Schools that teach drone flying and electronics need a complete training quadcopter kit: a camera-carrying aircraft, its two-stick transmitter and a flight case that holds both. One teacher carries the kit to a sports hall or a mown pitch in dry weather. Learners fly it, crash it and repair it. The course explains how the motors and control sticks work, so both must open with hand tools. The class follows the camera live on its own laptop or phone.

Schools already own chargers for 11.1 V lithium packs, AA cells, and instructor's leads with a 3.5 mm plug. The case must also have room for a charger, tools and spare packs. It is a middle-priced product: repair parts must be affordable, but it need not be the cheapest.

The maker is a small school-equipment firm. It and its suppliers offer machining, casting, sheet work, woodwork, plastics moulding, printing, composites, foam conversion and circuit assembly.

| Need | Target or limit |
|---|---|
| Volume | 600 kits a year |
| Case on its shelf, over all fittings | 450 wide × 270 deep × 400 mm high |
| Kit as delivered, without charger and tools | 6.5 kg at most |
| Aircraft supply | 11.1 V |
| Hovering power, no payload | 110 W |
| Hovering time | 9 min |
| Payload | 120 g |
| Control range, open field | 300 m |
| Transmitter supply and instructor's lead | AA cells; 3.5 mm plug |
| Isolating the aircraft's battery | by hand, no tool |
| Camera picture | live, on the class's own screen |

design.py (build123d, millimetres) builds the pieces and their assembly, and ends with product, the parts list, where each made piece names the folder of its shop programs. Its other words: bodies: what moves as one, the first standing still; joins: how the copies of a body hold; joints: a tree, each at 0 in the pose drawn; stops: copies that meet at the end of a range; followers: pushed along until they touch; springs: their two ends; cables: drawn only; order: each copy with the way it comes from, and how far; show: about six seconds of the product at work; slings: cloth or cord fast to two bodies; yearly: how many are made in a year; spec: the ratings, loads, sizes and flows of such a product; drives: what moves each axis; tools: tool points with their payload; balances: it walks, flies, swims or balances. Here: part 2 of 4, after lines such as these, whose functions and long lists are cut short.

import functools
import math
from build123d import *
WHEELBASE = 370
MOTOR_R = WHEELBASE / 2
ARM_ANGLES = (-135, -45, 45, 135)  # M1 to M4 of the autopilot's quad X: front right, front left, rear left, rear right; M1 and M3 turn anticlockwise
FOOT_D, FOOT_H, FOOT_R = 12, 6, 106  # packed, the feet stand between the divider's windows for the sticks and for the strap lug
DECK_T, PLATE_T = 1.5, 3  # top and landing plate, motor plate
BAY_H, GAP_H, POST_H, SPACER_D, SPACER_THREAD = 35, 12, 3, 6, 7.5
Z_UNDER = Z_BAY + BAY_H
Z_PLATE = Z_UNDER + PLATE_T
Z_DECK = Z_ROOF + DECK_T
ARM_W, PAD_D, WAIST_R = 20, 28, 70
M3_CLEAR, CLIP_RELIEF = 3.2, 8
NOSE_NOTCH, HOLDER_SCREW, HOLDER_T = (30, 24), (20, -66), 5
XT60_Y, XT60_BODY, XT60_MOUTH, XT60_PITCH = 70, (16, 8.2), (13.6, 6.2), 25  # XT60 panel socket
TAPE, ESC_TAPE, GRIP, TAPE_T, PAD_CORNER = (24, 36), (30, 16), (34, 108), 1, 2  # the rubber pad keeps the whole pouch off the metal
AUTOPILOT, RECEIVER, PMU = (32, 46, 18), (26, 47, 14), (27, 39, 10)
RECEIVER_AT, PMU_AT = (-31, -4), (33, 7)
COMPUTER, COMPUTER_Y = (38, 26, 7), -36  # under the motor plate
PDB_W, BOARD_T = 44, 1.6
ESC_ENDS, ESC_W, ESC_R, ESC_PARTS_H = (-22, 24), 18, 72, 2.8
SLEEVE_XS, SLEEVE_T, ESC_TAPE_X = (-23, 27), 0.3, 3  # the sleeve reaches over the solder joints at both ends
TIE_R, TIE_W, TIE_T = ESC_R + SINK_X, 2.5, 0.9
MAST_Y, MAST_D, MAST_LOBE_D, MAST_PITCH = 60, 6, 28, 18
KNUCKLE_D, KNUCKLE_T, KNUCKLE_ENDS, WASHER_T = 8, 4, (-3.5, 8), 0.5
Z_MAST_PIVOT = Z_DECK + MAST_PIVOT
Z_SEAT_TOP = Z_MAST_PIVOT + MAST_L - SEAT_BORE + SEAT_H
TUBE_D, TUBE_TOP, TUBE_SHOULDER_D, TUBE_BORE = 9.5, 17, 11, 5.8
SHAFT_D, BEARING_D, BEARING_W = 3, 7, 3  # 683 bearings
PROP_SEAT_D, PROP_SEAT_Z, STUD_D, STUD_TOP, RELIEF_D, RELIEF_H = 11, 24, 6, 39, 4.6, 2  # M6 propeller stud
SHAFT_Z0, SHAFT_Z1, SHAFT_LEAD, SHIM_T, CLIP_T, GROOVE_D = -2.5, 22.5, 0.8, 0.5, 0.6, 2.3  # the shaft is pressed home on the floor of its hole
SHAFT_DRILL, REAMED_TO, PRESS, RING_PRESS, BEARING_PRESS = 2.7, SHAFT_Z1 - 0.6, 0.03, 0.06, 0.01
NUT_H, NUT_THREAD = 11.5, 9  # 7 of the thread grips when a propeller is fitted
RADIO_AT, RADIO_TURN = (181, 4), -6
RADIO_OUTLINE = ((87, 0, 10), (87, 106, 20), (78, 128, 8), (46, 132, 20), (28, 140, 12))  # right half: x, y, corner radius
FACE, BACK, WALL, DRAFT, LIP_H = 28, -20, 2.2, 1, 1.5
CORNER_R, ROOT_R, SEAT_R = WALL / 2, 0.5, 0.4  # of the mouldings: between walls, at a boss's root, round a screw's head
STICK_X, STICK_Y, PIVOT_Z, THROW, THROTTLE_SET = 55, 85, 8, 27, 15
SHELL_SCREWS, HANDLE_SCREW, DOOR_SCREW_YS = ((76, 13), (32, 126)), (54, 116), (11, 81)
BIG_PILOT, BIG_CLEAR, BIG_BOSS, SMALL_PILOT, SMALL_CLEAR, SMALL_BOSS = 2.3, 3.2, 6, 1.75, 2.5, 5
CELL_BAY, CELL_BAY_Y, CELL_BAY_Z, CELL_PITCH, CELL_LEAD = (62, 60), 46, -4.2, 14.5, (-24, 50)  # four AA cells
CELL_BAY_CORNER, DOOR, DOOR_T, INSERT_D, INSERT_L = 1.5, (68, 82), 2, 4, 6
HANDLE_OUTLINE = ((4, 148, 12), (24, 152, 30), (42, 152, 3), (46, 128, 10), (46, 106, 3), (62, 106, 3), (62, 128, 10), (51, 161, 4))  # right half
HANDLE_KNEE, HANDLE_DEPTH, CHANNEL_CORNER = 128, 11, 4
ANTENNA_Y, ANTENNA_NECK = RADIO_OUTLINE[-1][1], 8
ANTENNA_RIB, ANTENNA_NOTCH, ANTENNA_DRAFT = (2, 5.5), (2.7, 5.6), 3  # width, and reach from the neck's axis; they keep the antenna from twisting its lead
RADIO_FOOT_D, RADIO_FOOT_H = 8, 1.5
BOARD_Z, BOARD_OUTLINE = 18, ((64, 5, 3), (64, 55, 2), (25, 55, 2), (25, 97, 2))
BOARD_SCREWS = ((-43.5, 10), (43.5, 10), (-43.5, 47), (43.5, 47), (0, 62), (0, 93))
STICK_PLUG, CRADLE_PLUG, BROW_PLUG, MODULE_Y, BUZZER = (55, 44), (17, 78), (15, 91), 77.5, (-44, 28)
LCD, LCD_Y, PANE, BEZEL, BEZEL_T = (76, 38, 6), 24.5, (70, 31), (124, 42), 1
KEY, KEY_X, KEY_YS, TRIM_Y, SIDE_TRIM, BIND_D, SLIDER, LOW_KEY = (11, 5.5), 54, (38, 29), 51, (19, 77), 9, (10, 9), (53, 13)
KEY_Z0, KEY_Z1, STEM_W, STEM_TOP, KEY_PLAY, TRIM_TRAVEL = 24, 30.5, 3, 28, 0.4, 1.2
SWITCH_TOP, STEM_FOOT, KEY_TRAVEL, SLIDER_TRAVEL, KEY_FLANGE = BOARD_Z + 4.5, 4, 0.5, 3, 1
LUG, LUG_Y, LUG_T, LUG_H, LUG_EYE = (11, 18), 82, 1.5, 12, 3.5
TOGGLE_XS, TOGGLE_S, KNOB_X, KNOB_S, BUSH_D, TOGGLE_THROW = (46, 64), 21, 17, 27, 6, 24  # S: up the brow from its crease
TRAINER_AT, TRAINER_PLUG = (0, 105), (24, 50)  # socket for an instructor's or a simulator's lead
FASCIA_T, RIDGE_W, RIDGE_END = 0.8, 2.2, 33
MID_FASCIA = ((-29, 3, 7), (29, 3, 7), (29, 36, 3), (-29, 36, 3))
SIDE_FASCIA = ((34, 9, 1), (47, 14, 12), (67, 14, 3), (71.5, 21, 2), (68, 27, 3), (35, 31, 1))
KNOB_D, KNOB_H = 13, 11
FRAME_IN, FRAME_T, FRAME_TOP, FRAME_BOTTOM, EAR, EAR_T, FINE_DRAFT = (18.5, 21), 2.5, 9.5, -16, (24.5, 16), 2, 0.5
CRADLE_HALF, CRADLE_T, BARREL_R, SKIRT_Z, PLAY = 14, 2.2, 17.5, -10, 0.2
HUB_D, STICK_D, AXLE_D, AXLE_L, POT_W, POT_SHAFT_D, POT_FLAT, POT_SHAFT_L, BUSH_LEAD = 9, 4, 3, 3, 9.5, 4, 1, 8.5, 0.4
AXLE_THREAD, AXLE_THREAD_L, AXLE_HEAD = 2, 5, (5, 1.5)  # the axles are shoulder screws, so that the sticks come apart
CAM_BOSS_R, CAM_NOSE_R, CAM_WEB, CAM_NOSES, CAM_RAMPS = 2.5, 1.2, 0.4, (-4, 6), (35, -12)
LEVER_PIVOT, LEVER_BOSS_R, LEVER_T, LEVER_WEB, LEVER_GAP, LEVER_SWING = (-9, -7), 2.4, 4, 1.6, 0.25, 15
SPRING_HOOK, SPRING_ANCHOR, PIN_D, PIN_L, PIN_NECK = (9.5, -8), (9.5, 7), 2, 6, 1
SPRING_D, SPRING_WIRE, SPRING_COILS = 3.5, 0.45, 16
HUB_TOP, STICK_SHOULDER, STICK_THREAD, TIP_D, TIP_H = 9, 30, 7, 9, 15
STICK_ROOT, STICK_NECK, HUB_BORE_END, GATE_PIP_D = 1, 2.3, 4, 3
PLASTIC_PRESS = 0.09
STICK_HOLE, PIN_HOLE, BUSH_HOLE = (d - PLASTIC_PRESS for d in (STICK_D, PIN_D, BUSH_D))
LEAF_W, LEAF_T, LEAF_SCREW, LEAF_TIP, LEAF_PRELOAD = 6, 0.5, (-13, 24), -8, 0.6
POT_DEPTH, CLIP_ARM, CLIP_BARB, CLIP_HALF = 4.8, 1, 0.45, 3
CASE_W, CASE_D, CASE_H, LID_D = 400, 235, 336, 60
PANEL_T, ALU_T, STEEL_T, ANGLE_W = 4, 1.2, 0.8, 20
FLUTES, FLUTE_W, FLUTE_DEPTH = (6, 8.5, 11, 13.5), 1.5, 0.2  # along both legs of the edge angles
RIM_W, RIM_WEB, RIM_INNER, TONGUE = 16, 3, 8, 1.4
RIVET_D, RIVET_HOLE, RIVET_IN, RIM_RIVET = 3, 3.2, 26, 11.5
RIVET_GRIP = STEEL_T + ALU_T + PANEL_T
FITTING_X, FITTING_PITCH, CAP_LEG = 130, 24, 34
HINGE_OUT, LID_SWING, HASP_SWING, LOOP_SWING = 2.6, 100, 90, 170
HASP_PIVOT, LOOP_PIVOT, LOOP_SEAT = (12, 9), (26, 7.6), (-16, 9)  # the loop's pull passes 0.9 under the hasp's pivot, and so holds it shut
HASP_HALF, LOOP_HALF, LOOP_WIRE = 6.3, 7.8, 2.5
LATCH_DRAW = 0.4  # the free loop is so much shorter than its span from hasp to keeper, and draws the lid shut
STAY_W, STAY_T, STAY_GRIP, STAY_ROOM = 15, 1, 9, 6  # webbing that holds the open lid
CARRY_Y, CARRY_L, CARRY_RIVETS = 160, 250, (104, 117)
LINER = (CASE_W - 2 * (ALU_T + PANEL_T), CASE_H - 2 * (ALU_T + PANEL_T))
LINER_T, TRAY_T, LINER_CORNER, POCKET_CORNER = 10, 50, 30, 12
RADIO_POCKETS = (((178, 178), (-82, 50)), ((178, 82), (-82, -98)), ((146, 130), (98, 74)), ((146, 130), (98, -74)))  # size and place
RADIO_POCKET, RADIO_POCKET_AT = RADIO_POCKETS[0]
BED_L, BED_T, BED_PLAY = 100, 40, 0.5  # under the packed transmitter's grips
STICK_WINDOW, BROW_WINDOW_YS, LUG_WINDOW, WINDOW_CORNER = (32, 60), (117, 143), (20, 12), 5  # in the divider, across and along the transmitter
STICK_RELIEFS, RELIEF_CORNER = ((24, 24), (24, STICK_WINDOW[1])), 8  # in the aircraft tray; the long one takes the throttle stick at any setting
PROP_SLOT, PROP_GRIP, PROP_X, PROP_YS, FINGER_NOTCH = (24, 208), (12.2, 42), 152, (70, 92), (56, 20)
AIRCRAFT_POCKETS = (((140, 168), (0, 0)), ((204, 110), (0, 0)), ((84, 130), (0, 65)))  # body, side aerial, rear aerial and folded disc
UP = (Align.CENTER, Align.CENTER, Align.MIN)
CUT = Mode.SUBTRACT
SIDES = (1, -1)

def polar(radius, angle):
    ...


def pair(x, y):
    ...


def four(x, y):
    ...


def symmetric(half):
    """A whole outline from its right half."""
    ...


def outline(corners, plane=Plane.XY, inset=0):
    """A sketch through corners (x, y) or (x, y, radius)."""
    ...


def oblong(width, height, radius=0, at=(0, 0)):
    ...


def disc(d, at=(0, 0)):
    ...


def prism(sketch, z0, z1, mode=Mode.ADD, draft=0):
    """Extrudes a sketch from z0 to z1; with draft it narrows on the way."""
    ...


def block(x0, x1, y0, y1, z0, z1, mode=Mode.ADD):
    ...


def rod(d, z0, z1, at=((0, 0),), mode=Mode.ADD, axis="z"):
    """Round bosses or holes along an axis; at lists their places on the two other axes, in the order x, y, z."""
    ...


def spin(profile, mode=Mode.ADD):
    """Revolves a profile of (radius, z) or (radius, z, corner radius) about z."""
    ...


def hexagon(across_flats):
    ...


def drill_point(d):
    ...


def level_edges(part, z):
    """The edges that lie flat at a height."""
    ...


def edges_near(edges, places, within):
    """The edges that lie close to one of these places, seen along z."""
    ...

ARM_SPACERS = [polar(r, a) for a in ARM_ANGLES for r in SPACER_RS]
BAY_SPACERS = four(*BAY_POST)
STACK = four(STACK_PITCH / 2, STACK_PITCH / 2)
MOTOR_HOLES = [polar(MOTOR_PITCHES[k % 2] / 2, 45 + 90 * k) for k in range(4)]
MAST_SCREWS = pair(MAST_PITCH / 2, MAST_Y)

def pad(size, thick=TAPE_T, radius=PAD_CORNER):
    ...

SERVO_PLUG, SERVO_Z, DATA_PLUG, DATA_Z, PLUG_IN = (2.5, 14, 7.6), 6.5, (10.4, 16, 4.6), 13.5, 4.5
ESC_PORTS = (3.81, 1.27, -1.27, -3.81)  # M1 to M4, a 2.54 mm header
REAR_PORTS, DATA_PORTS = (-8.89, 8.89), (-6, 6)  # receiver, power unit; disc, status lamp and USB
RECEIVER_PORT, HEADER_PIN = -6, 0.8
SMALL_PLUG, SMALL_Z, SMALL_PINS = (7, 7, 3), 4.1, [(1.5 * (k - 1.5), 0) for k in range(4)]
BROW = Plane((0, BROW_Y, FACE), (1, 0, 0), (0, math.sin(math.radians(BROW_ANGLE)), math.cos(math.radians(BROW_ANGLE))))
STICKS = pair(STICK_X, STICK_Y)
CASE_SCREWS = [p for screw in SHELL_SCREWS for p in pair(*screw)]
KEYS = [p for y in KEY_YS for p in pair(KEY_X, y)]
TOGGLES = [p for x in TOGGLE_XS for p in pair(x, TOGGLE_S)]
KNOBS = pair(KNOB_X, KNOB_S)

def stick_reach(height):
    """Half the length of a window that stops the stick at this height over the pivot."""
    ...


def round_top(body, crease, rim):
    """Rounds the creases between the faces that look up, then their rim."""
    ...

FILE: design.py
def key_windows():
    with BuildSketch() as plan:
        for places, (w, h) in ((KEYS, KEY), (pair(KEY_X, TRIM_Y), (KEY[0] + 2 * TRIM_TRAVEL, KEY[1])), (pair(*SIDE_TRIM), (KEY[1], KEY[0] + 2 * TRIM_TRAVEL)),
            ([LOW_KEY], (SLIDER[0], SLIDER[1] + SLIDER_TRAVEL))):
            with Locations(*places):
                RectangleRounded(w + 2 * KEY_PLAY, h + 2 * KEY_PLAY, 1.5)
        with Locations((-LOW_KEY[0], LOW_KEY[1])):
            Circle(BIND_D / 2 + KEY_PLAY)
    return plan.sketch


@functools.cache
def back_body(inset):
    # The back shell's form with its two grips, cell bay and screw wells, or the room that lies inset within it
    with BuildPart() as body:
        prism(outline(symmetric(RADIO_OUTLINE), inset=inset), 0, BACK + inset, draft=DRAFT)
        fillet(body.edges().group_by(Axis.Z)[0], 5 - inset)
        for at in pair(68, 62):
            prism(oblong(26 - 2 * inset, 78 - 2 * inset, 11 - inset, at), BACK + 3, BACK - 6 + inset, draft=20)
            fillet(body.edges(Select.NEW), CORNER_R + inset)
        fillet(body.edges().group_by(Axis.Z)[0], max(3 - inset, CORNER_R))
        prism(oblong(CELL_BAY[0] + 2 * inset, CELL_BAY[1] + 2 * inset, CELL_BAY_CORNER + inset, (0, CELL_BAY_Y)), BACK - 1, CELL_BAY_Z + inset, CUT, DRAFT)
        fillet(level_edges(body, CELL_BAY_Z + inset), CORNER_R + inset)
        fillet(edges_near(level_edges(body, BACK + inset), [(0, CELL_BAY_Y)], math.hypot(*CELL_BAY) / 2 + WALL), CORNER_R)
        for at in CASE_SCREWS:
            prism(disc(7 + 1.5 * inset, at), BACK - 1, inset - WALL, CUT, DRAFT)
        fillet(edges_near(level_edges(body, BACK + inset if inset else -WALL), CASE_SCREWS, BIG_BOSS - 0.5), ROOT_R if inset else SEAT_R)
    return body.part


def make_back_shell():
    with BuildPart() as shell:
        add(back_body(0))
        add(back_body(WALL), mode=CUT)
        with BuildSketch() as lip:
            add(outline(symmetric(RADIO_OUTLINE), inset=WALL / 2 + 0.1))
            add(outline(symmetric(RADIO_OUTLINE), inset=WALL), mode=CUT)
        prism(lip.sketch, 0, LIP_H)
        for y in DOOR_SCREW_YS:
            prism(disc(2 * INSERT_D, (0, y)), BACK + 1, BACK + INSERT_L + 1, draft=FINE_DRAFT)
        rod(INSERT_D, BACK, BACK + INSERT_L + 1, [(0, y) for y in DOOR_SCREW_YS], CUT)
        rod(BIG_CLEAR, BACK, 0, [*CASE_SCREWS, *pair(*HANDLE_SCREW)], CUT)
        rod(6, CELL_BAY_Z - 1, 0, [CELL_LEAD], CUT)
        rod(BUSH_D + 0.2, BACK, 0, [TRAINER_AT], CUT)
        rod(2.5, BACK, 0, [(BUZZER[0] + 4.5 * i, BUZZER[1] + 4.5 * k) for i in (-1, 0, 1) for k in range(-2, 3)], CUT)
        rod(ANTENNA_NECK, ANTENNA_Y - 4, ANTENNA_Y + 1, mode=CUT, axis="y")
        block(-ANTENNA_NECK / 2 - 4, ANTENNA_NECK / 2 + 4, ANTENNA_Y - 4, ANTENNA_Y, 0, LIP_H, CUT)
    return shell.part


def make_cell_door():
    # z = 0 on the back shell
    with BuildPart() as door:
        prism(oblong(*DOOR, 4), 0, -DOOR_T, draft=3)
        prism(oblong(CELL_BAY[0] - 0.6, CELL_BAY[1] - 0.6, 1.5), 0, 1.2, draft=5)
        prism(oblong(CELL_BAY[0] - 4, CELL_BAY[1] - 4, 1), 1.2, 0, CUT, 5)
        rod(3.4, -DOOR_T, 0, [(0, y - CELL_BAY_Y) for y in DOOR_SCREW_YS], CUT)
    return door.part


def behind_handle(depth):
    """All that lies further back than the handle's kinked front by depth."""
    side = outline([(90, BACK - depth), (HANDLE_KNEE, BACK - depth), (HANDLE_KNEE + 50, BACK - depth - 50), (HANDLE_KNEE + 50, -100), (90, -100)], Plane.YZ)
    with BuildPart() as part:
        extrude(side, amount=100, both=True)
    return part.part


@functools.cache
def handle_body(inset, depth):
    """The handle's outer form, or the channel that lies inset within it, with round corners and a round floor."""
    corners = [(x, y, max(radius, CHANNEL_CORNER) if inset else radius) for x, y, radius in HANDLE_OUTLINE]
    with BuildPart() as body:
        prism(outline(symmetric(corners), inset=inset), BACK - 46, BACK + 1, draft=FINE_DRAFT)
        add(behind_handle(depth), mode=Mode.INTERSECT)
        if inset:
            round_top(body, WALL, CORNER_R)
    return body.part


def make_handle():
    """A channel, open to the back, that leans away from the pilot."""
    with BuildPart() as handle:
        add(handle_body(0, 0))
        add(handle_body(WALL, 3), mode=CUT)
        add(behind_handle(HANDLE_DEPTH), mode=CUT)
        for at in pair(*HANDLE_SCREW):
            prism(disc(BIG_BOSS, at), BACK - 2, BACK - 9, draft=FINE_DRAFT)
            fillet(handle.edges(Select.NEW), ROOT_R)
        rod(BIG_PILOT, BACK - 9, BACK, pair(*HANDLE_SCREW), CUT)
    return handle.part


def pot_shaft_section(grow=-PRESS / 2):
    """The D that takes a potentiometer's 4 mm shaft, with its flat toward -y; the flat is the tighter, and leaves no backlash."""
    with BuildSketch() as plan:
        Circle(POT_SHAFT_D / 2 + grow)
        with Locations((0, -POT_SHAFT_D + POT_FLAT - 3 * grow)):
            Rectangle(2 * POT_SHAFT_D, POT_SHAFT_D, mode=CUT)
    return plan.sketch


def cam_section():
    """A boss round the axle, and two round noses on a web."""
    with BuildSketch() as plan:
        Circle(CAM_BOSS_R)
        with Locations(*((x, 0) for x in CAM_NOSES)):
            Circle(CAM_NOSE_R)
        Polygon((CAM_NOSES[0], -CAM_WEB), (CAM_NOSES[1], -CAM_WEB), (CAM_NOSES[1], CAM_NOSE_R), (CAM_NOSES[0], CAM_NOSE_R), align=None)
    return plan.sketch


def bush_lead_in(wall):
    """The chamfer of a potentiometer's hole; the wall's plane looks outward."""
    extrude(wall.offset(0.2) * disc(BUSH_HOLE + 2 * BUSH_LEAD + 0.4), amount=-BUSH_LEAD - 0.3, taper=45, mode=CUT)


def pot_clips(wall, turn):
    """Two barbed arms on a wall that faces +y before the turn; they keep a potentiometer in its hole and stop it from turning."""
    inner, back = POT_W / 2 + 0.05, wall + POT_DEPTH + 0.1
    for side in SIDES:
        arm = [(inner, wall - 1), (inner, back), (inner - 0.05 - CLIP_BARB, back), (inner - 0.05 - CLIP_BARB, back + 0.3), (inner + 0.2, back + 1.2),
            (inner + CLIP_ARM, back + 1.2), (inner + CLIP_ARM, wall - 1)]
        prism(Rot(0, 0, turn) * outline([(side * x, y) for x, y in arm]), -CLIP_HALF, CLIP_HALF)


FRAME_OUT = (FRAME_IN[0] + FRAME_T, FRAME_IN[1] + FRAME_T)
CRADLE_IN = CRADLE_HALF - CRADLE_T
DRUM_R = -FRAME_BOTTOM + LEAF_PRELOAD
LEVER_PINS = (LEVER_PIVOT, SPRING_ANCHOR)
LEVER_OUT = LEVER_GAP + LEVER_T / 2  # from the lever's middle to the wall beside it


def make_gimbal_frame():
    with BuildPart() as frame:
        for end in (FRAME_TOP, FRAME_BOTTOM):
            prism(oblong(2 * FRAME_OUT[0], 2 * FRAME_OUT[1], 3), 0, end, draft=FINE_DRAFT)
        for x, y in four(*EAR):
            prism(oblong(10, 6, 2.9, (x - math.copysign(2, x), y)), 0, -EAR_T, draft=FINE_DRAFT)
        prism(disc(SMALL_BOSS + 0.6, LEAF_SCREW), 0, FRAME_BOTTOM, draft=FINE_DRAFT)
        for side in SIDES:  # keep the leaf in line
            prism(oblong(1.2, 1.6, 0, (LEAF_SCREW[0] + side * (LEAF_W / 2 + 0.8), FRAME_IN[1] + FRAME_T / 2)), FRAME_BOTTOM, FRAME_BOTTOM - 1)
        pot_clips(FRAME_OUT[0], 90)
        for end in (FRAME_TOP, FRAME_BOTTOM):
            prism(oblong(2 * FRAME_IN[0], 2 * FRAME_IN[1], 1), 0, end, CUT, -FINE_DRAFT)
        rod(SMALL_CLEAR, -EAR_T, 0, four(*EAR), CUT)
        rod(SMALL_PILOT, FRAME_BOTTOM, FRAME_BOTTOM + 7, [LEAF_SCREW], CUT)
        rod(BUSH_HOLE, -FRAME_OUT[0] - 1, 0, mode=CUT, axis="x")
        bush_lead_in(Plane((-FRAME_OUT[0], 0, 0), z_dir=(-1, 0, 0)))
        rod(AXLE_D + PLAY, 0, FRAME_OUT[0] + 1, mode=CUT, axis="x")
        rod(PIN_HOLE, 0, FRAME_OUT[0] + 1, LEVER_PINS, CUT, "x")
    return frame.part


@functools.cache
def cradle_room(inset):
    with BuildPart() as room:
        prism(oblong(2 * (CRADLE_HALF - inset) + 0.3, 2 * (CRADLE_HALF - inset) + 0.3), -DRUM_R - 1, BARREL_R, draft=FINE_DRAFT)
        with BuildSketch(Plane.YZ) as side:
            Circle(BARREL_R - inset)
            Rectangle(2 * BARREL_R, 2 * BARREL_R, align=(Align.CENTER, Align.MAX))
        extrude(amount=BARREL_R, both=True, mode=Mode.INTERSECT)
        fillet([e for e in room.edges() if e.bounding_box().max.Z > 0], CORNER_R + CRADLE_T - inset)
    return room.part


def make_cradle():
    reach, plan = FRAME_IN[0] - PLAY, oblong(2 * CRADLE_HALF, 2 * CRADLE_HALF, CORNER_R + CRADLE_T)
    with BuildPart() as cradle:
        prism(plan, 0, BARREL_R, draft=FINE_DRAFT)
        rod(2 * BARREL_R, -reach, reach, mode=Mode.INTERSECT, axis="x")
        prism(plan, 0, -DRUM_R, draft=FINE_DRAFT)
        with BuildSketch(Plane.YZ.offset(-reach)) as waste:  # leaves the drum that the throttle's leaf rubs on
            with Locations((0, SKIRT_Z)):
                Rectangle(3 * DRUM_R, DRUM_R, align=(Align.CENTER, Align.MAX))
            Circle(DRUM_R, mode=CUT)
        extrude(amount=2 * reach, mode=CUT)
        block(-CRADLE_IN + 0.5, reach, -reach, reach, SKIRT_Z, -2 * DRUM_R, CUT)
        add(cradle_room(CRADLE_T), mode=CUT)
        pot_clips(CRADLE_HALF, 0)
        rod(HUB_D, -reach, -CRADLE_HALF + 1, axis="x")
        fillet(cradle.edges(Select.NEW), ROOT_R)
        extrude(Plane.YZ.offset(CRADLE_HALF - 1) * cam_section(), amount=reach - CRADLE_HALF + 1)
        slot = stick_reach(BARREL_R)
        block(-slot, slot, -STICK_D / 2 - PLAY, STICK_D / 2 + PLAY, 12, BARREL_R, CUT)
        extrude(Plane.YZ.offset(-reach) * pot_shaft_section(), amount=reach - CRADLE_IN + 1, mode=CUT)
        rod(AXLE_THREAD, 0, reach, mode=CUT, axis="x")
        rod(BUSH_HOLE, 0, reach, mode=CUT, axis="y")
        bush_lead_in(Plane((0, CRADLE_HALF, 0), z_dir=(0, 1, 0)))
        rod(AXLE_D + PLAY, -reach, 0, mode=CUT, axis="y")
        rod(PIN_HOLE, -reach, 0, LEVER_PINS, CUT, "y")
    return cradle.part


def make_stick_hub():
    """The shoulder beside its cam keeps the lever on its pin; a pip on its side takes the mould's gate, clear of the running faces."""
    half, shoulder = CRADLE_IN - PLAY, CRADLE_IN - 2 * LEVER_OUT
    with BuildPart() as hub:
        rod(HUB_D, -shoulder, half, axis="y")
        extrude(Plane.XZ.offset(shoulder) * cam_section(), amount=half - shoulder)
        prism(disc(HUB_D - 1), 0, HUB_TOP, draft=DRAFT)
        rod(GATE_PIP_D, CAM_NOSES[0] - CAM_NOSE_R, 0, axis="x")
        rod(STICK_HOLE, STICK_ROOT, HUB_TOP, mode=CUT)
        extrude(Plane.XZ.offset(-half) * pot_shaft_section(), amount=half - HUB_BORE_END, mode=CUT)
        rod(AXLE_THREAD, -half, -HUB_BORE_END, mode=CUT, axis="y")
    return hub.part


def on_ramp(k, along):
    """A point of the lever's ramp under a nose of the cam, so far from where that touches it."""
    (dx, dy), (x, y) = polar(along, CAM_RAMPS[k]), polar(CAM_NOSE_R, CAM_RAMPS[k] - 90)
    return CAM_NOSES[k] + x + dx, y + dy


def make_centring_lever():
    """Lies in x and y, with the stick's axis at the origin: a ramp for each nose of the cam, and a thin tip with a notch for the spring's hook."""
    (px, py), (hx, hy), dip = LEVER_PIVOT, SPRING_HOOK, -CAM_BOSS_R - 0.4
    near_horn, far_horn, far_end = on_ramp(0, 0.3), on_ramp(1, -2.4), on_ramp(1, 0.3)  # the far ramp ends short of the spring, toward which it swings
    top = [on_ramp(0, -6.5), near_horn, (near_horn[0] + 0.1, dip, 1.2), (far_horn[0] - 0.2, dip, 1.2), far_horn, far_end]
    with BuildPart() as lever:
        extrude(outline([*top, (far_end[0], hy + 1.5, 0.5), (hx + 1.7, hy + 1.5, 0.5), (hx + 1.7, hy - 0.6, 0.4), (hx + 0.6, hy - 0.6), (hx + 0.3, hy), (hx - 0.3, hy),
            (hx - 0.6, hy - 0.6), (px, py - LEVER_BOSS_R)]), amount=LEVER_WEB / 2, both=True)
        with BuildSketch():
            add(outline([*top, (far_end[0], dip - LEVER_WEB), (near_horn[0] - 1.5, dip - LEVER_WEB), LEVER_PIVOT]))
            add(disc(2 * LEVER_BOSS_R, LEVER_PIVOT))
        extrude(amount=LEVER_T / 2, both=True)
        rod(PIN_D + PLAY, -LEVER_T, LEVER_T, [LEVER_PIVOT], CUT)
    return lever.part


SPRING_L = SPRING_ANCHOR[1] + PIN_NECK / 2 - SPRING_HOOK[1]  # inside the hooks: from under the lever's notch to over the anchor's neck
SPRING_FREE = (SPRING_COILS + 1) * SPRING_WIRE + 2 * (SPRING_D - 2 * SPRING_WIRE)


def make_centring_spring():
    with BuildPart() as spring:
        rod(SPRING_D, 0, SPRING_L)
        rod(SPRING_D - 2 * SPRING_WIRE, 0, SPRING_L, mode=CUT)
    return spring.part


def make_friction_leaf():
    with BuildPart() as leaf:
        prism(oblong(LEAF_W, LEAF_SCREW[1] + 4 - LEAF_TIP, 1.5, (LEAF_SCREW[0], (LEAF_SCREW[1] + 4 + LEAF_TIP) / 2)), FRAME_BOTTOM - LEAF_T, FRAME_BOTTOM)
        rod(SMALL_CLEAR, FRAME_BOTTOM - LEAF_T, FRAME_BOTTOM, [LEAF_SCREW], CUT)
    return leaf.part


def make_gimbal_axle():
    """A shoulder screw; z = 0 where its shoulder seats on the cradle or hub that it turns with."""
    thread_r, r, (head_d, head_h) = AXLE_THREAD / 2, AXLE_D / 2, AXLE_HEAD
    top = AXLE_L + head_h
    with BuildPart() as axle:
        spin([(0, -AXLE_THREAD_L), (thread_r - 0.3, -AXLE_THREAD_L), (thread_r, 0.3 - AXLE_THREAD_L), (thread_r, 0), (r, 0), (r, AXLE_L), (head_d / 2, AXLE_L),
            (head_d / 2, top), (0, top)])
        block(-head_d, head_d, -0.3, 0.3, top - 0.7, top, CUT)
    return axle.part


def make_stick():
    r, top = STICK_D / 2, STICK_SHOULDER + STICK_THREAD
    with BuildPart() as stick:
        spin([(0, STICK_ROOT), (r - 0.4, STICK_ROOT), (r, STICK_ROOT + 0.4), (r, STICK_SHOULDER), (STICK_NECK / 2, STICK_SHOULDER),
            (STICK_NECK / 2, STICK_SHOULDER + 1), (1.5, STICK_SHOULDER + 1), (1.5, top - 0.4), (1.1, top), (0, top)])
    return stick.part


def make_stick_tip():
    r, deep = TIP_D / 2, STICK_THREAD + 1
    with BuildPart() as tip:
        spin([(1.5, 0), (r - 1.5, 0), (r, 3), (r, TIP_H - 0.8), (r - 0.8, TIP_H), (0, TIP_H), (0, deep + 1.5 + drill_point(2.5)), (1.25, deep + 1.5), (1.25, deep),
            (1.5, deep)])
    return tip.part


def make_stick_pot():
    """z = 0 on the wall that it is clipped to; the lugs point to -y."""
    with BuildPart() as pot:
        prism(oblong(POT_W, POT_W, 1), -POT_DEPTH, 0)
        rod(BUSH_D, 0, 2)
        chamfer(pot.edges().group_by(Axis.Z)[-1], BUSH_LEAD)
        rod(POT_SHAFT_D + 0.1, -3, 2, mode=CUT)
        block(-3, 3, -POT_W / 2 - 2, -POT_W / 2, -3.4, -2.6)
    return pot.part


def make_stick_pot_shaft():
    with BuildPart() as shaft:
        rod(POT_SHAFT_D, -2.9, 2.2)
        prism(pot_shaft_section(0), 2.2, POT_SHAFT_L)
        chamfer(shaft.edges().group_by(Axis.Z)[-1], BUSH_LEAD)
    return shaft.part


BUSH_L = 5.5


def make_toggle_switch():
    """z = 0 inside the shell."""
    with BuildPart() as switch:
        block(-4, 4, -6.3, 6.3, -9, 0)
        block(-0.4, 0.4, -5, 5, -12, -9)
        rod(BUSH_D, 0, BUSH_L)
        rod(3.5, 1, BUSH_L, mode=CUT)
    return switch.part


def make_trainer_socket():
    # For a 3.5 mm three-pole plug; z = 0 inside the shell
    with BuildPart() as socket:
        prism(oblong(9, 8, 1), -11, 0)
        block(-3, 3, -0.4, 0.4, -14, -11)
        rod(BUSH_D, 0, BUSH_L)
        rod(3.6, -9.5, BUSH_L, mode=CUT)
    return socket.part


TOGGLE_PIVOT = 3


def make_toggle_lever():
    with BuildPart() as lever:
        Sphere(1.65)
        spin([(0, 0), (1.1, 0), (1.7, 17, 1.2), (0, 17)])
    return lever.part


def make_knob_pot():
    with BuildPart() as pot:
        prism(oblong(POT_W, POT_W, 1), -6, 0)
        block(-3, 3, -3, -2.2, -9, -6)
        rod(BUSH_D, 0, BUSH_L)
        rod(POT_SHAFT_D + 0.1, -3, BUSH_L, mode=CUT)
    return pot.part


KNOB_Z, KNOB_SKIRT, KNOB_RECESS, KNOB_BORE = WALL + FASCIA_T + 0.5, 2.5, 10, 8.5


def make_knob_pot_shaft():
    with BuildPart() as shaft:
        rod(POT_SHAFT_D, -2.9, KNOB_Z + KNOB_BORE - 1)
    return shaft.part


def make_knob():
    r = KNOB_D / 2
    with BuildPart() as knob:
        spin([(KNOB_RECESS / 2, 0), (r, 0), (r, KNOB_H - 1), (r - 1, KNOB_H), (0, KNOB_H), (0, KNOB_BORE), (1.85, KNOB_BORE), (1.85, KNOB_BORE - 0.6),
            ((POT_SHAFT_D - PRESS) / 2, KNOB_BORE - 0.6), ((POT_SHAFT_D - PRESS) / 2, KNOB_SKIRT), (KNOB_RECESS / 2, KNOB_SKIRT)])
    return knob.part


def make_panel_nut():
    with BuildPart() as nut:
        prism(hexagon(8), 0, 1.8)
        rod(BUSH_D, 0, 1.8, mode=CUT)
    return nut.part


def cap_of(plan):
    """A key that is pressed on a switch's square stem; its flange keeps it behind the shell."""
    with BuildPart() as cap:
        prism(plan, KEY_Z0, KEY_Z1, draft=DRAFT)
        fillet(cap.edges().group_by(Axis.Z)[-1], 0.8)
        with BuildSketch(Plane.XY.offset(KEY_Z0)):
            add(plan)
            offset(amount=KEY_FLANGE)
        extrude(amount=1.2)
        prism(oblong(STEM_W - PLASTIC_PRESS, STEM_W - PLASTIC_PRESS), KEY_Z0, STEM_TOP, CUT)
        prism(oblong(STEM_W + 0.5, STEM_W + 0.5), KEY_Z0, KEY_Z0 + 0.4, CUT, 45)
    return cap.part


def make_key_cap():
    return cap_of(oblong(*KEY, 1.5))


def make_bind_key():
    return cap_of(disc(BIND_D))


def make_power_slider():
    return cap_of(oblong(*SLIDER, 1.5))


def switch_of(width, length, stroke=0, press=0):
    """A switch on the board; its stem slides along x by stroke, or is pressed in."""
    with BuildPart() as switch:
        prism(oblong(length, width), BOARD_Z, SWITCH_TOP)
        prism(oblong(STEM_FOOT + (stroke or 0.1), STEM_FOOT + 0.1), SWITCH_TOP - 2 - (press or 0.05), SWITCH_TOP - 1, CUT)
        prism(oblong(STEM_W + stroke + 0.1, STEM_W + 0.1), SWITCH_TOP - 1, SWITCH_TOP, CUT)
    return switch.part


def make_switch_stem():
    with BuildPart() as stem:
        prism(oblong(STEM_FOOT, STEM_FOOT), SWITCH_TOP - 2, SWITCH_TOP - 1)
        prism(oblong(STEM_W, STEM_W), SWITCH_TOP - 1, STEM_TOP)
        chamfer(stem.edges().group_by(Axis.Z)[-1], 0.3)
    return stem.part


def fascia(corners, holes):
    with BuildPart() as plate:
        prism(outline(corners), 0, FASCIA_T)
        rod(BUSH_D + 0.2, 0, FASCIA_T, holes, CUT)
    return plate.part


def make_knob_fascia():
    return fascia(MID_FASCIA, KNOBS)


def make_switch_fascia():
    """Turned over for the left side."""
    return fascia(SIDE_FASCIA, TOGGLES[::2])


def make_display_bezel():
    with BuildPart() as bezel:
        prism(oblong(*BEZEL, 5, (0, LCD_Y)), 0, BEZEL_T)
        prism(oblong(PANE[0] + 0.4, PANE[1] + 0.4, 1, (0, LCD_Y)), 0, BEZEL_T, CUT)
        prism(key_windows(), 0, BEZEL_T, CUT)
    return bezel.part


def make_display_pane():
    return pad(PANE, BEZEL_T, 1)


def make_display():
    with BuildPart() as display:
        Box(*LCD, align=UP)
        chamfer(display.edges().group_by(Axis.Z)[-1], 0.5)
    return display.part


def make_strap_lug():
    """A plate with an eye bent up at its lower end, for a neck strap."""
    w, l = LUG
    with BuildPart() as lug:
        side = [(l / 2, 0), (-l / 2, 0, 2 * LUG_T), (-l / 2, LUG_H), (-l / 2 + LUG_T, LUG_H), (-l / 2 + LUG_T, LUG_T, LUG_T), (l / 2, LUG_T)]
        extrude(outline(side, Plane.YZ), amount=w / 2, both=True)
        fillet(lug.edges().filter_by(Axis.Y).group_by(Axis.Z)[-1], 3)
        fillet(lug.edges().filter_by(Axis.Z).group_by(Axis.Y)[-1], 2)
        rod(M3_CLEAR, 0, LUG_T, mode=CUT)
        rod(LUG_EYE, -l, 0, [(0, LUG_H - LUG_EYE)], CUT, "y")
    return lug.part


def make_radio_board():
    with BuildPart() as board:
        prism(outline(symmetric(BOARD_OUTLINE)), 0, BOARD_T)
        rod(2.7, 0, BOARD_T, BOARD_SCREWS, CUT)
    return board.part


def make_radio_module():
    with BuildPart() as module:
        Box(13, 19, 1, align=UP)
        block(-5.5, 5.5, -8, 4, 1, 3)
        rod(2, 1, 2.3, [(0, 7)])
    return module.part


def make_antenna():
    """Its neck is shut in between the shells, and keyed to the front one; z = 0 on top of them."""
    neck = ANTENNA_NECK / 2 - 0.05
    with BuildPart() as antenna:
        spin([(0, -4.4), (neck + 2, -4.4), (neck + 2, -WALL - 0.4), (neck, -WALL - 0.4), (neck, 0), (8, 0), (8, 3), (5.5, 8), (4.5, 32, 2), (0, 32)])
        block(-ANTENNA_RIB[0] / 2, ANTENNA_RIB[0] / 2, -ANTENNA_RIB[1], 0, -WALL - 0.4, 0)
    return antenna.part


CELL_L, CELL_D, CELL_Z = 50.3, 14.3, 8.4
CELL_XS = [(k - 1.5) * CELL_PITCH for k in range(4)]


def make_cell_holder():
    """z = 0 on the floor of the bay; a spring and a stud meet each cell."""
    with BuildPart() as holder:
        block(-30.3, 30.3, -29, 29, 0, 13)
        fillet(holder.edges().filter_by(lambda e: e.center().Z < 13), 1)
        rod(CELL_PITCH - 0.1, -27.5, 27.5, [(x, CELL_Z) for x in CELL_XS], CUT, "y")
        block(-2 * CELL_PITCH, 2 * CELL_PITCH, -27.5, 27.5, CELL_Z - 2, 13, CUT)
        for side in SIDES:
            rod(5, side * CELL_L / 2, side * 28, [(x, CELL_Z) for x in CELL_XS], axis="y")
    return holder.part


def make_cell():
    with BuildPart() as cell:
        rod(CELL_D, 0, CELL_L - 1.2)
        chamfer(cell.edges().filter_by(GeomType.CIRCLE), 0.4)
        rod(5.1, 1, CELL_L)
    return cell.part


# ================================================================ flight case
SKIN = ALU_T + PANEL_T
LID_WALL, BODY_WALL = (SKIN, LID_D - RIM_WEB), (LID_D + RIM_WEB, CASE_D - SKIN)
LONG_WALL, SHORT_WALL = CASE_W - 2 * ALU_T, CASE_H - 2 * SKIN
FITTING_RIVETS = [side * FITTING_X + k * FITTING_PITCH / 2 for side in SIDES for k in SIDES]
LONG_RIM_RIVETS = [*FITTING_RIVETS, *(side * (CASE_W / 2 - RIVET_IN) for side in SIDES)]
SHORT_RIM_RIVETS = [k * (CASE_H / 2 - RIVET_IN) for k in (-1, 0, 1)]
CARRY_HOLES = [p for x in CARRY_RIVETS for p in pair(x, CARRY_Y)]


def panel(width, y0, y1, holes):
    with BuildPart() as part:
        block(-width / 2, width / 2, y0, y1, 0, PANEL_T)
        rod(RIVET_HOLE, 0, PANEL_T, holes, CUT)
    return part.part


def make_face_panel():
    x, y = CASE_W / 2 - RIVET_IN, CASE_H / 2 - RIVET_IN
    return panel(LONG_WALL, -CASE_H / 2 + ALU_T, CASE_H / 2 - ALU_T, [*four(x, y), *pair(x, 0), (0, y), (0, -y)])


def wall(long, lid, more=()):
    """A wall of the lid or the body, with y as in the case."""
    edge_y, rim_y = (RIVET_IN, LID_D - RIM_RIVET) if lid else (CASE_D - RIVET_IN, LID_D + RIM_RIVET)
    holes = [*pair((CASE_W if long else CASE_H) / 2 - RIVET_IN, edge_y), (0, edge_y), *((x, rim_y) for x in (LONG_RIM_RIVETS if long else SHORT_RIM_RIVETS)), *more]
    return panel(LONG_WALL if long else SHORT_WALL, *(LID_WALL if lid else BODY_WALL), holes)


def make_lid_long_wall():
    return wall(True, True)


def make_lid_side_wall():
    return wall(False, True)


def make_body_top_wall():
    return wall(True, False, CARRY_HOLES)


def make_body_bottom_wall():
    return wall(True, False)


def make_body_side_wall():
    return wall(False, False)


ANGLE_LEG = [*(p for s in FLUTES for p in ((s - FLUTE_W / 2, 0), (s, FLUTE_DEPTH), (s + FLUTE_W / 2, 0))), (ANGLE_W, 0), (ANGLE_W, ALU_T)]

ANGLE_SECTION = [(0, 0), *ANGLE_LEG, (ALU_T, ALU_T), *(p[::-1] for p in reversed(ANGLE_LEG))]
ANGLE_LENGTHS = {"long": CASE_W - 2 * ANGLE_W, "upright": CASE_H - 2 * ANGLE_W, "lid": LID_D - RIM_W - ANGLE_W, "body": CASE_D - LID_D - RIM_W - ANGLE_W}


def edge_angle(kind):
    with BuildPart() as angle:
        extrude(outline(ANGLE_SECTION), amount=ANGLE_LENGTHS[kind] / 2, both=True)
    return angle.part


def make_long_angle():
    return edge_angle("long")


def make_upright_angle():
    return edge_angle("upright")


def make_lid_angle():
    return edge_angle("lid")


def make_body_angle():
    return edge_angle("body")


def rim_section(tongue):
    """A U with a longer outer leg that takes the wall's edge: x inward from the outside, y from the parting toward the wall."""
    slot, mid = SKIN + 0.2, (SKIN + 0.2 + ALU_T) / 2
    half, deep = (TONGUE / 2, -TONGUE) if tongue else (TONGUE / 2 + 0.3, TONGUE + 0.3)
    return [(0, 0), (mid - half, 0), (mid - half, deep), (mid + half, deep), (mid + half, 0), (slot + ALU_T, 0), (slot + ALU_T, RIM_INNER), (slot, RIM_INNER),
        (slot, RIM_WEB), (ALU_T, RIM_WEB), (ALU_T, RIM_W), (0, RIM_W)]


def rim(long, tongue):
    half = (CASE_W if long else CASE_H) / 2
    with BuildPart() as part:
        extrude(outline(rim_section(tongue)), amount=half, both=True)
        for side in SIDES:
            split(bisect_by=Plane((0, 0, side * half), z_dir=(1, 0, side)), keep=Keep.BOTTOM)
        rod(RIVET_HOLE, 0, ALU_T, [(RIM_RIVET, z) for z in (LONG_RIM_RIVETS if long else SHORT_RIM_RIVETS)], CUT, "x")
    return part.part


def make_long_tongue_rim():
    return rim(True, True)


def make_short_tongue_rim():
    return rim(False, True)


def make_long_groove_rim():
    return rim(True, False)


def make_short_groove_rim():
    return rim(False, False)


def liner_corners(width=LINER[0]):
    # The foam's corners are cut back, which leaves room for a finger
    return symmetric([(width / 2 - dx, side * (LINER[1] / 2 - dy))
        for side, dx, dy in ((-1, LINER_CORNER, 0), (-1, 0, LINER_CORNER), (1, 0, LINER_CORNER), (1, LINER_CORNER, 0))])


def make_foam_sheet():
    with BuildPart() as foam:
        prism(outline(liner_corners()), 0, LINER_T)
    return foam.part


def packed(corners):
    """An outline on the transmitter's face as it lies in its pocket, antenna toward -x: once for each way round that the upper tray can go in."""
    return [[(side * (RADIO_POCKET_AT[0] + STICK_Y - y), side * (RADIO_POCKET_AT[1] + x), radius) for x, y, radius in corners] for side in SIDES]


def packed_oblong(size, radius, at):
    return packed([(at[0] + x, at[1] + y, radius) for x, y in four(size[0] / 2, size[1] / 2)])


def divider_windows():
    """A U round the sticks, switches and knobs, and a slot for the strap lug's eye."""
    inner, outer = (STICK_X - side * STICK_WINDOW[0] / 2 for side in SIDES)
    low = STICK_Y - STICK_WINDOW[1] / 2
    half = [(inner, BROW_WINDOW_YS[0]), (inner, low), (outer, low), (outer, BROW_WINDOW_YS[1])]
    return [*packed(symmetric([(*corner, WINDOW_CORNER) for corner in half])), *packed_oblong(LUG_WINDOW, WINDOW_CORNER, (0, LUG_Y - (LUG[1] - LUG_T) / 2))]


def make_foam_divider():
    # The floor of the upper tray; the transmitter's controls stand free in its windows, and the aircraft's feet stand beside them
    with BuildPart() as foam:
        prism(outline(liner_corners()), 0, LINER_T)
        for window in divider_windows():
            prism(outline(window), 0, LINER_T, CUT)
    return foam.part


def make_radio_bed():
    # The transmitter lies level on it, face up, and its handle hangs beyond it
    with BuildPart() as foam:
        prism(oblong(BED_L, RADIO_POCKET[1] - 2 * BED_PLAY, POCKET_CORNER), 0, BED_T)
    return foam.part


def make_radio_tray():
    # Pockets for the transmitter, tools, a charger and spare batteries
    with BuildPart() as foam:
        prism(outline(liner_corners()), 0, TRAY_T)
        for size, at in RADIO_POCKETS:
            prism(oblong(*size, POCKET_CORNER, at), 0, TRAY_T, CUT)
    return foam.part


def make_aircraft_tray():
    # A cross for the aircraft with its mast folded, and two slots that grip the propellers by their blades' roots and leave their hubs to the fingers
    with BuildPart() as foam:
        prism(outline(liner_corners(LINER[0] - 2 * STAY_ROOM)), 0, TRAY_T)
        with BuildSketch() as cross:
            for angle in ARM_ANGLES[:2]:
                SlotCenterToCenter(WHEELBASE, PAD_D + 6, rotation=angle)
            for size, at in AIRCRAFT_POCKETS:
                add(oblong(*size, 8, at))
            # Room for the tips of the transmitter's sticks, which come through the divider
            for size, at in zip(STICK_RELIEFS, STICKS):
                for relief in packed_oblong(size, RELIEF_CORNER, at):
                    add(outline(relief))
        prism(cross.sketch, 0, TRAY_T, CUT)
        with BuildSketch() as slots:
            with Locations(*pair(PROP_X, 0)):
                with Locations(*((0, side * (PROP_SLOT[1] + PROP_GRIP[1]) / 4) for side in SIDES)):
                    RectangleRounded(PROP_SLOT[0], (PROP_SLOT[1] - PROP_GRIP[1]) / 2, 6.5)
                Rectangle(PROP_GRIP[0], PROP_GRIP[1] + 14)
                RectangleRounded(*FINGER_NOTCH, 6.5)
        prism(slots.sketch, 0, TRAY_T, CUT)
    return foam.part


def ear(plane, at):
    """A rivet's seat, pressed down to the panel."""
    with Locations(plane.location * Pos(*at, 0)):
        rod(9, 0, ALU_T)
        rod(RIVET_HOLE, -STEEL_T, ALU_T, mode=CUT)


CORNER_FACES = (Plane.XY, Plane.YZ, Plane.ZX)
EDGE_FACES = (Plane((0, 0, 0), (1, 0, 0), (0, 1, 0)), Plane((0, 0, 0), (0, 1, 0), (1, 0, 0)))


def make_case_corner():
    """The case lies toward +x, +y and +z."""
    leg = ANGLE_W + 1
    with BuildPart() as corner:
        with BuildSketch(mode=Mode.PRIVATE) as plan:
            Polygon((-STEEL_T, -STEEL_T), (CAP_LEG, -STEEL_T), (CAP_LEG, leg), (RIVET_IN, leg), (leg, RIVET_IN), (leg, CAP_LEG), (-STEEL_T, CAP_LEG), align=None)
            with Locations((RIVET_IN, RIVET_IN)):
                Circle(6)
        for plane in CORNER_FACES:
            extrude(plane * plan.sketch, amount=-STEEL_T)
        fillet([e for e in corner.edges().filter_by(GeomType.LINE) if sum(abs(c + STEEL_T) < 1e-6 for c in e.center()) == 2], 1.2)
        for plane in CORNER_FACES:
            ear(plane, (RIVET_IN, RIVET_IN))
    return corner.part


def edge_clamp(width, seated):
    """An L with round ends over an edge along z; the case lies toward +x and +y."""
    with BuildPart() as clamp:
        with BuildSketch(mode=Mode.PRIVATE) as plan:
            add(oblong(RIVET_IN + STEEL_T, width, 0, ((RIVET_IN - STEEL_T) / 2, 0)))
            add(disc(width, (RIVET_IN, 0)))
            add(disc(RIVET_HOLE, (RIVET_IN, 0)), mode=CUT)
        for plane in EDGE_FACES:
            extrude(plane * plan.sketch, amount=-STEEL_T)
        fillet(clamp.edges().filter_by(Axis.Z).sort_by_distance((-9, -9, 0))[0], 1.2)
        for plane in EDGE_FACES if seated else ():
            ear(plane, (RIVET_IN, 0))
    return clamp.part


def make_edge_strap():
    return edge_clamp(16, True)


def make_rim_clamp():
    return edge_clamp(19, False)


def hinge_leaf(knuckles, pin):
    # z = 0 on the rim, y = 0 at the parting; the leaf lies toward +y
    with BuildPart() as leaf:
        block(-20, 20, 3, RIM_W, 0, STEEL_T)
        for x0, x1 in knuckles:
            block(x0, x1, 0.5, 3, 0, STEEL_T)
            block(x0, x1, 0.5, 1.5, 0, HINGE_OUT - 1)
            rod(4, x0, x1, [(0, HINGE_OUT)], axis="x")
        rod(2.2 if pin else 2.35, -20, 20, [(0, HINGE_OUT)], Mode.ADD if pin else CUT, "x")
        rod(RIVET_HOLE, 0, STEEL_T, pair(FITTING_PITCH / 2, RIM_RIVET), CUT)
    return leaf.part


def make_hinge_body_leaf():
    return hinge_leaf(((-20, -8), (8, 20)), True)


def make_hinge_lid_leaf():
    return hinge_leaf(((-7.8, 7.8),), False)


def make_lid_stay():
    """Webbing, folded once, with an eyelet at each end; it is taut when the lid has swung open. z = 0 on the outside of the rim."""
    reach = CASE_H / 2 + HINGE_OUT
    leg = math.hypot(reach, RIM_RIVET) * math.sin(math.radians(LID_SWING / 2) + math.atan(RIM_RIVET / reach))
    fold, lean = math.sqrt(leg**2 - RIM_RIVET**2), math.degrees(math.asin(RIM_RIVET / leg))
    with BuildPart() as stay:
        for side, top in zip(SIDES, (STAY_GRIP, STAY_GRIP - STAY_T - 0.3)):
            prism(Pos(0, -fold) * Rot(0, 0, -side * lean) * oblong(STAY_W, leg + STAY_W / 2, 1, (0, leg / 2 + STAY_W / 4)), top - STAY_T, top)
        block(-STAY_W / 2 + 1, STAY_W / 2 - 1, -fold - 0.5, -fold + 1.5, STAY_GRIP - 2 * STAY_T - 0.3, STAY_GRIP)
        rod(6.6, SKIN, STAY_GRIP, pair(RIM_RIVET, 0))
        rod(RIVET_HOLE, SKIN, STAY_GRIP, pair(RIM_RIVET, 0), CUT)
    return stay.part


def make_latch_base():
    """z = 0 on the rim, y = 0 at the parting, as for the keeper, the hasp and the loop."""
    (y, z), post = HASP_PIVOT, HASP_HALF - 1.4
    with BuildPart() as base:
        prism(oblong(34, 42, 4, (0, 23)), 0, STEEL_T)
        block(-14, 14, RIM_W + 4, 42, -ALU_T, 0)
        extrude(outline([(y - 3, STEEL_T), (y + 3, STEEL_T), (y + 3, z + 3, 2.9), (y - 3, z + 3, 2.9)], Plane.YZ), amount=post, both=True)
        rod(3, -HASP_HALF, HASP_HALF, [HASP_PIVOT], axis="x")
        rod(RIVET_HOLE, 0, STEEL_T, pair(FITTING_PITCH / 2, RIM_RIVET), CUT)
    return base.part


def make_latch_keeper():
    """The loop lies in its hook, and slides out on its back."""
    (y, z), r = LOOP_SEAT, LOOP_WIRE / 2
    with BuildPart() as keeper:
        prism(oblong(34, 36, 6, (0, -20)), 0, STEEL_T)
        block(-10, 10, -36, -RIM_W - 2, -ALU_T, 0)
        extrude(outline([(-36, STEEL_T), (y + 6, STEEL_T), (y + 4, z + r + 1.8, 2.5), (y - r, z + r + 1.8, 0.8), (y - r, z + r + 0.2), (y + r, z + r + 0.2), (y + r, z - r),
            (-36, z - r, 3)], Plane.YZ), amount=4, both=True)
        rod(RIVET_HOLE, 0, STEEL_T, pair(FITTING_PITCH / 2, -RIM_RIVET), CUT)
    return keeper.part


def make_latch_hasp():
    """A channel that lies on the base when it is shut, with a lip for the thumb."""
    y, z = HASP_PIVOT
    back = [(y - 4, z + 6), (y + 12, z + 6), (42, z), (48, z + 2)]
    with BuildPart() as hasp:
        extrude(outline([(y - 4, z - 4, 3), (34, STEEL_T), (41, STEEL_T), (43, z - 1.2), (48, z + 0.8), *(back[:0:-1]), (*back[0], 3)], Plane.YZ), amount=HASP_HALF,
            both=True)
        extrude(outline([(y - 5, 0), (48, 0), *((u, v - 1.2) for u, v in back[:0:-1]), (y - 5, z + 4.8)], Plane.YZ), amount=HASP_HALF - 1.2, both=True, mode=CUT)
        rod(3.1, -HASP_HALF, HASP_HALF, [HASP_PIVOT], CUT, "x")
        rod(LOOP_WIRE + 0.1, -HASP_HALF, HASP_HALF, [LOOP_PIVOT], CUT, "x")
    return hasp.part


def make_latch_loop():
    """Spring wire at its free length, whose two ends meet inside the hasp and pull on its eyes."""
    (y, z), length = LOOP_PIVOT, math.dist(LOOP_PIVOT, LOOP_SEAT)
    slope = math.degrees(math.asin((z - LOOP_SEAT[1]) / length))
    (back, down), free = polar(LATCH_DRAW, slope), length - LATCH_DRAW
    ends = (y - back, z - down)
    with BuildPart() as loop:
        with BuildLine(Plane((0, *ends)).rotated((slope, 0, 0))) as path:
            FilletPolyline((0, 0), (LOOP_HALF, 0), (LOOP_HALF, -free), (-LOOP_HALF, -free), (-LOOP_HALF, 0), (-0.5, 0), radius=1.4)
        sweep(Plane.YZ * disc(LOOP_WIRE, ends), path.wire())
    return loop.part


STRAP_END, HANDLE_CAP_T = CARRY_RIVETS[0] - 7, RIVET_GRIP - PANEL_T


def make_carrying_handle():
    """z = 0 on the top wall."""
    with BuildPart() as handle:
        with BuildSketch(Plane.XZ):
            with BuildLine():
                ThreePointArc((-STRAP_END, 4), (0, 23), (STRAP_END, 4))
                Line((STRAP_END, 4), (STRAP_END - 6, 1))
                ThreePointArc((STRAP_END - 6, 1), (0, 17), (-STRAP_END + 6, 1))
                Line((-STRAP_END + 6, 1), (-STRAP_END, 4))
            make_face()
        extrude(amount=11, both=True)
    return handle.part


def make_handle_cap():
    """A riveted plate with a hood that holds the strap's end."""
    mouth = STRAP_END - 12
    with BuildPart() as cap:
        prism(oblong(CARRY_L / 2 - mouth, 26, 6, ((CARRY_L / 2 + mouth) / 2, 0)), 0, HANDLE_CAP_T)
        extrude(outline([(mouth, 0), (STRAP_END + 3.5, 0), (STRAP_END + 3, 4.5, 2), (mouth, 10)], Plane.XZ), amount=13, both=True)
        add(make_carrying_handle(), mode=CUT)
        rod(RIVET_HOLE, 0, HANDLE_CAP_T, [(x, 0) for x in CARRY_RIVETS], CUT)
    return cap.part


# ================================================================ standard parts
def button_screw(length):
    with BuildPart() as screw:
        spin([(0, -length), (1.15, -length), (1.5, 0.35 - length), (1.5, 0), (2.85, 0), (2.85, 0.3), (2.2, 1.25), (1.2, 1.65), (0, 1.65)])
        prism(hexagon(2), 0.6, 1.65, CUT)
    return screw.part


def pan_screw(d, length, head_d, head_h, point=0.3):
    with BuildPart() as screw:
        spin([(0, -length), (d / 2 - min(point, 0.4 * d), -length), (d / 2, point - length), (d / 2, 0), (head_d / 2, 0), (head_d / 2, head_h, 0.5 * head_h),
            (0, head_h)])
        for w, l in ((0.2, 0.8), (0.8, 0.2)):
            prism(oblong(w * d, l * d), 0.4 * head_h, head_h, CUT)
    return screw.part


def make_thumb_screw():
    with BuildPart() as screw:
        spin([(0, -10), (1.15, -10), (1.5, -9.65), (1.5, 0), (3, 0), (3, 5), (5.7, 5), (6, 5.3), (6, 7.2), (5.7, 7.5), (0, 7.5)])
        rod(0.6, 5, 7.5, [polar(6, 15 * k) for k in range(24)], CUT)
    return screw.part


def make_lock_nut():
    with BuildPart() as nut:
        prism(hexagon(5.5), 0, 2.4)
        spin([(0, 2.4), (2.6, 2.4), (2.6, 4, 0.6), (0, 4)])
        rod(3, 0, 4, mode=CUT)
    return nut.part


def make_propeller_nut():
    with BuildPart() as nut:
        prism(hexagon(10), 0, 4.8)
        spin([(0, 4.8), (4.75, 4.8), (4.75, NUT_H, 4.5), (0, NUT_H)])
        rod(STUD_D, 0, NUT_THREAD, mode=CUT)
    return nut.part


def ring(bore, outside, width):
    with BuildPart() as part:
        rod(outside, 0, width)
        rod(bore, 0, width, mode=CUT)
    return part.part


def make_insert():
    with BuildPart() as insert:
        rod(INSERT_D, -INSERT_L, 0)
        rod(3, -INSERT_L, 0, mode=CUT)
    return insert.part


def make_bearing_outer_ring():
    with BuildPart() as part:
        spin([(2.2, 0.3), (2.9, 0.3), (2.9, 0), (BEARING_D / 2, 0), (BEARING_D / 2, BEARING_W), (2.9, BEARING_W), (2.9, BEARING_W - 0.3), (2.2, BEARING_W - 0.3)])
    return part.part


def make_shaft_clip():
    with BuildPart() as clip:
        add(ring(GROOVE_D, 6, CLIP_T))
        prism(outline([(0, -1), (3, -1.6), (3, 1.6), (0, 1)]), 0, CLIP_T, CUT)
    return clip.part


def rubber_foot(d, height):
    with BuildPart() as foot:
        spin([(0, 0), (d / 2, 0), (0.42 * d, -height), (0, -height)])
    return foot.part


def plain_pin(d, length):
    with BuildPart() as pin:
        rod(d, 0, length)
        chamfer(pin.edges().filter_by(GeomType.CIRCLE), 0.1 * d)
    return pin.part


def make_spring_anchor():
    with BuildPart() as pin:
        add(plain_pin(PIN_D, PIN_L))
        spin([(PIN_NECK / 2, 0.8), (PIN_D, 0.8), (PIN_D, 1.6), (PIN_NECK / 2, 1.6)], CUT)
    return pin.part


def rivet(grip):
    r = RIVET_D / 2
    with BuildPart() as part:
        spin([(0, 1.5), (1.5, 1.2), (2.6, 0), (r, 0), (r, -grip), (2.6, -grip), (1.5, -grip - 1.2), (0, -grip - 1.5)])
    return part.part


# ================================================================ where the pieces lie
FLIP = Rot(180, 0, 0)
ARMS = [Rot(0, 0, angle) for angle in ARM_ANGLES]
MOTORS = [arm * Pos(MOTOR_R, 0, Z_PLATE) for arm in ARMS]
Z_ESC = Z_PLATE + TAPE_T + SLEEVE_T
Z_PDB = Z_PLATE + POST_H
Z_UNITS = Z_DECK + TAPE_T
Z_DISC = Z_SEAT_TOP + TAPE_T
ESCS = [arm * Pos(ESC_R, 0, Z_ESC) for arm in ARMS]
TIES = [arm * Pos(TIE_R, 0, Z_UNDER) for arm in ARMS]
AERIAL_TIES = TIES[::3]  # on the receiver's side, where the two tails stand square to each other
MAST = Pos(0, MAST_Y, Z_MAST_PIVOT)
MAST_CLAMP = MAST * Rot(0, 90, 0) * Pos(0, 0, KNUCKLE_T / 2)
POWER_PLACE, COMPUTER_PLACE = Pos(*PMU_AT, Z_UNITS), Pos(0, COMPUTER_Y, Z_UNDER - TAPE_T) * Rot(0, 180, 0)
SMALL_PLUGS = [unit * Rot(0, 0, turn) * Pos(0, size[1] / 2 - PLUG_IN, SMALL_Z)
    for unit, size, turn in ((POWER_PLACE, PMU, 180), (COMPUTER_PLACE, COMPUTER, 0), (COMPUTER_PLACE, COMPUTER, 180))]  # battery, 5 V, camera
BEARINGS = [motor * Pos(0, 0, z) for motor in MOTORS for z in (0, TUBE_TOP - BEARING_W)]
HEADER_Y, RECEIVER_HEADER_Y = AUTOPILOT[1] / 2 - PLUG_IN, RECEIVER_AT[1] + RECEIVER[1] / 2 - PLUG_IN
SERVO_PLUGS = [*(Pos(x, -HEADER_Y, Z_UNITS + SERVO_Z) * Rot(0, 0, 180) for x in ESC_PORTS), *(Pos(x, HEADER_Y, Z_UNITS + SERVO_Z) for x in REAR_PORTS),
    Pos(RECEIVER_AT[0] + RECEIVER_PORT, RECEIVER_HEADER_Y, Z_UNITS + SERVO_Z)]
DATA_PLUGS = [Pos(x, HEADER_Y, Z_UNITS + DATA_Z) for x in DATA_PORTS]
FRAME_SCREWS = [
    *(motor * Pos(*at, -PLATE_T) * FLIP for motor in MOTORS for at in MOTOR_HOLES),  # 1 to 16
    *(Pos(*at, Z_UNDER) * FLIP for at in ARM_SPACERS),  # 17 to 24
    *(Pos(*at, Z_PLATE) for at in BAY_SPACERS),  # 25 to 28
    *(Pos(*at, Z_UNDER) * FLIP for at in MAST_SCREWS),  # 29, 30
    *(Pos(*at, Z_UNDER) * FLIP for at in pair(XT60_PITCH / 2, XT60_Y)),  # 31, 32
]
DECK_SCREWS = [*(Pos(*at, Z_DECK) for at in ARM_SPACERS), *(Pos(*at, FOOT_H) * FLIP for at in BAY_SPACERS)]  # 1 to 8 on top, 9 to 12 below
STACK_SCREWS = [*STACK, *pair(*HOLDER_SCREW)]

RADIO = Pos(*RADIO_AT, RADIO_FOOT_H - 0.13) * Rot(0, 0, RADIO_TURN) * Rot(90, 0, 0)
GIMBALS = [RADIO * Pos(x, y, PIVOT_Z) * Rot(0, 0, turn) for (x, y), turn in zip(STICKS, (0, 180))]
CRADLES = [GIMBALS[0], GIMBALS[1] * Rot(-THROTTLE_SET, 0, 0)]
OUTER_POT, INNER_POT = Plane.YZ.offset(-FRAME_OUT[0]).location, Plane.XZ.offset(-CRADLE_HALF).location
LEVER_PLANES = [GIMBALS[0] * Plane.YZ.offset(FRAME_IN[0] - LEVER_OUT).location, *(cradle * Plane.XZ.offset(CRADLE_IN - LEVER_OUT).location for cradle in CRADLES)]  # pitch, roll, yaw
PIN_PLANES = [plane * Pos(0, 0, LEVER_OUT + wall - PIN_L) for plane, wall in zip(LEVER_PLANES, (FRAME_T, CRADLE_T, CRADLE_T))]  # pressed in from outside, flush
TRAINER_PLACE = RADIO * Pos(*TRAINER_AT, BACK + WALL) * FLIP
ON_BROW = RADIO * BROW.location
TOGGLE_PLACES, KNOB_PLACES = ([ON_BROW * Pos(*at, -WALL) for at in places] for places in (TOGGLES, KNOBS))
TOGGLED = ON_BROW * Rot(-TOGGLE_THROW / 2, 0, 0)
TOGGLE_LEVERS = [place * Pos(0, 0, TOGGLE_PIVOT) * Rot(-TOGGLE_THROW / 2, 0, 0) for place in TOGGLE_PLACES]
TRIM_PLACES = [*(RADIO * Pos(*at, 0) for at in pair(KEY_X, TRIM_Y)), *(RADIO * Pos(*at, 0) * Rot(0, 0, 90) for at in pair(*SIDE_TRIM))]
KEY_PLACES = [RADIO * Pos(*at, 0) for at in (*KEYS, (-LOW_KEY[0], LOW_KEY[1]))]
SLIDER_PLACE = RADIO * Pos(LOW_KEY[0], LOW_KEY[1] - SLIDER_TRAVEL / 2, 0)
CELL_HOLDER = RADIO * Pos(0, CELL_BAY_Y, CELL_BAY_Z) * Rot(0, 180, 0)
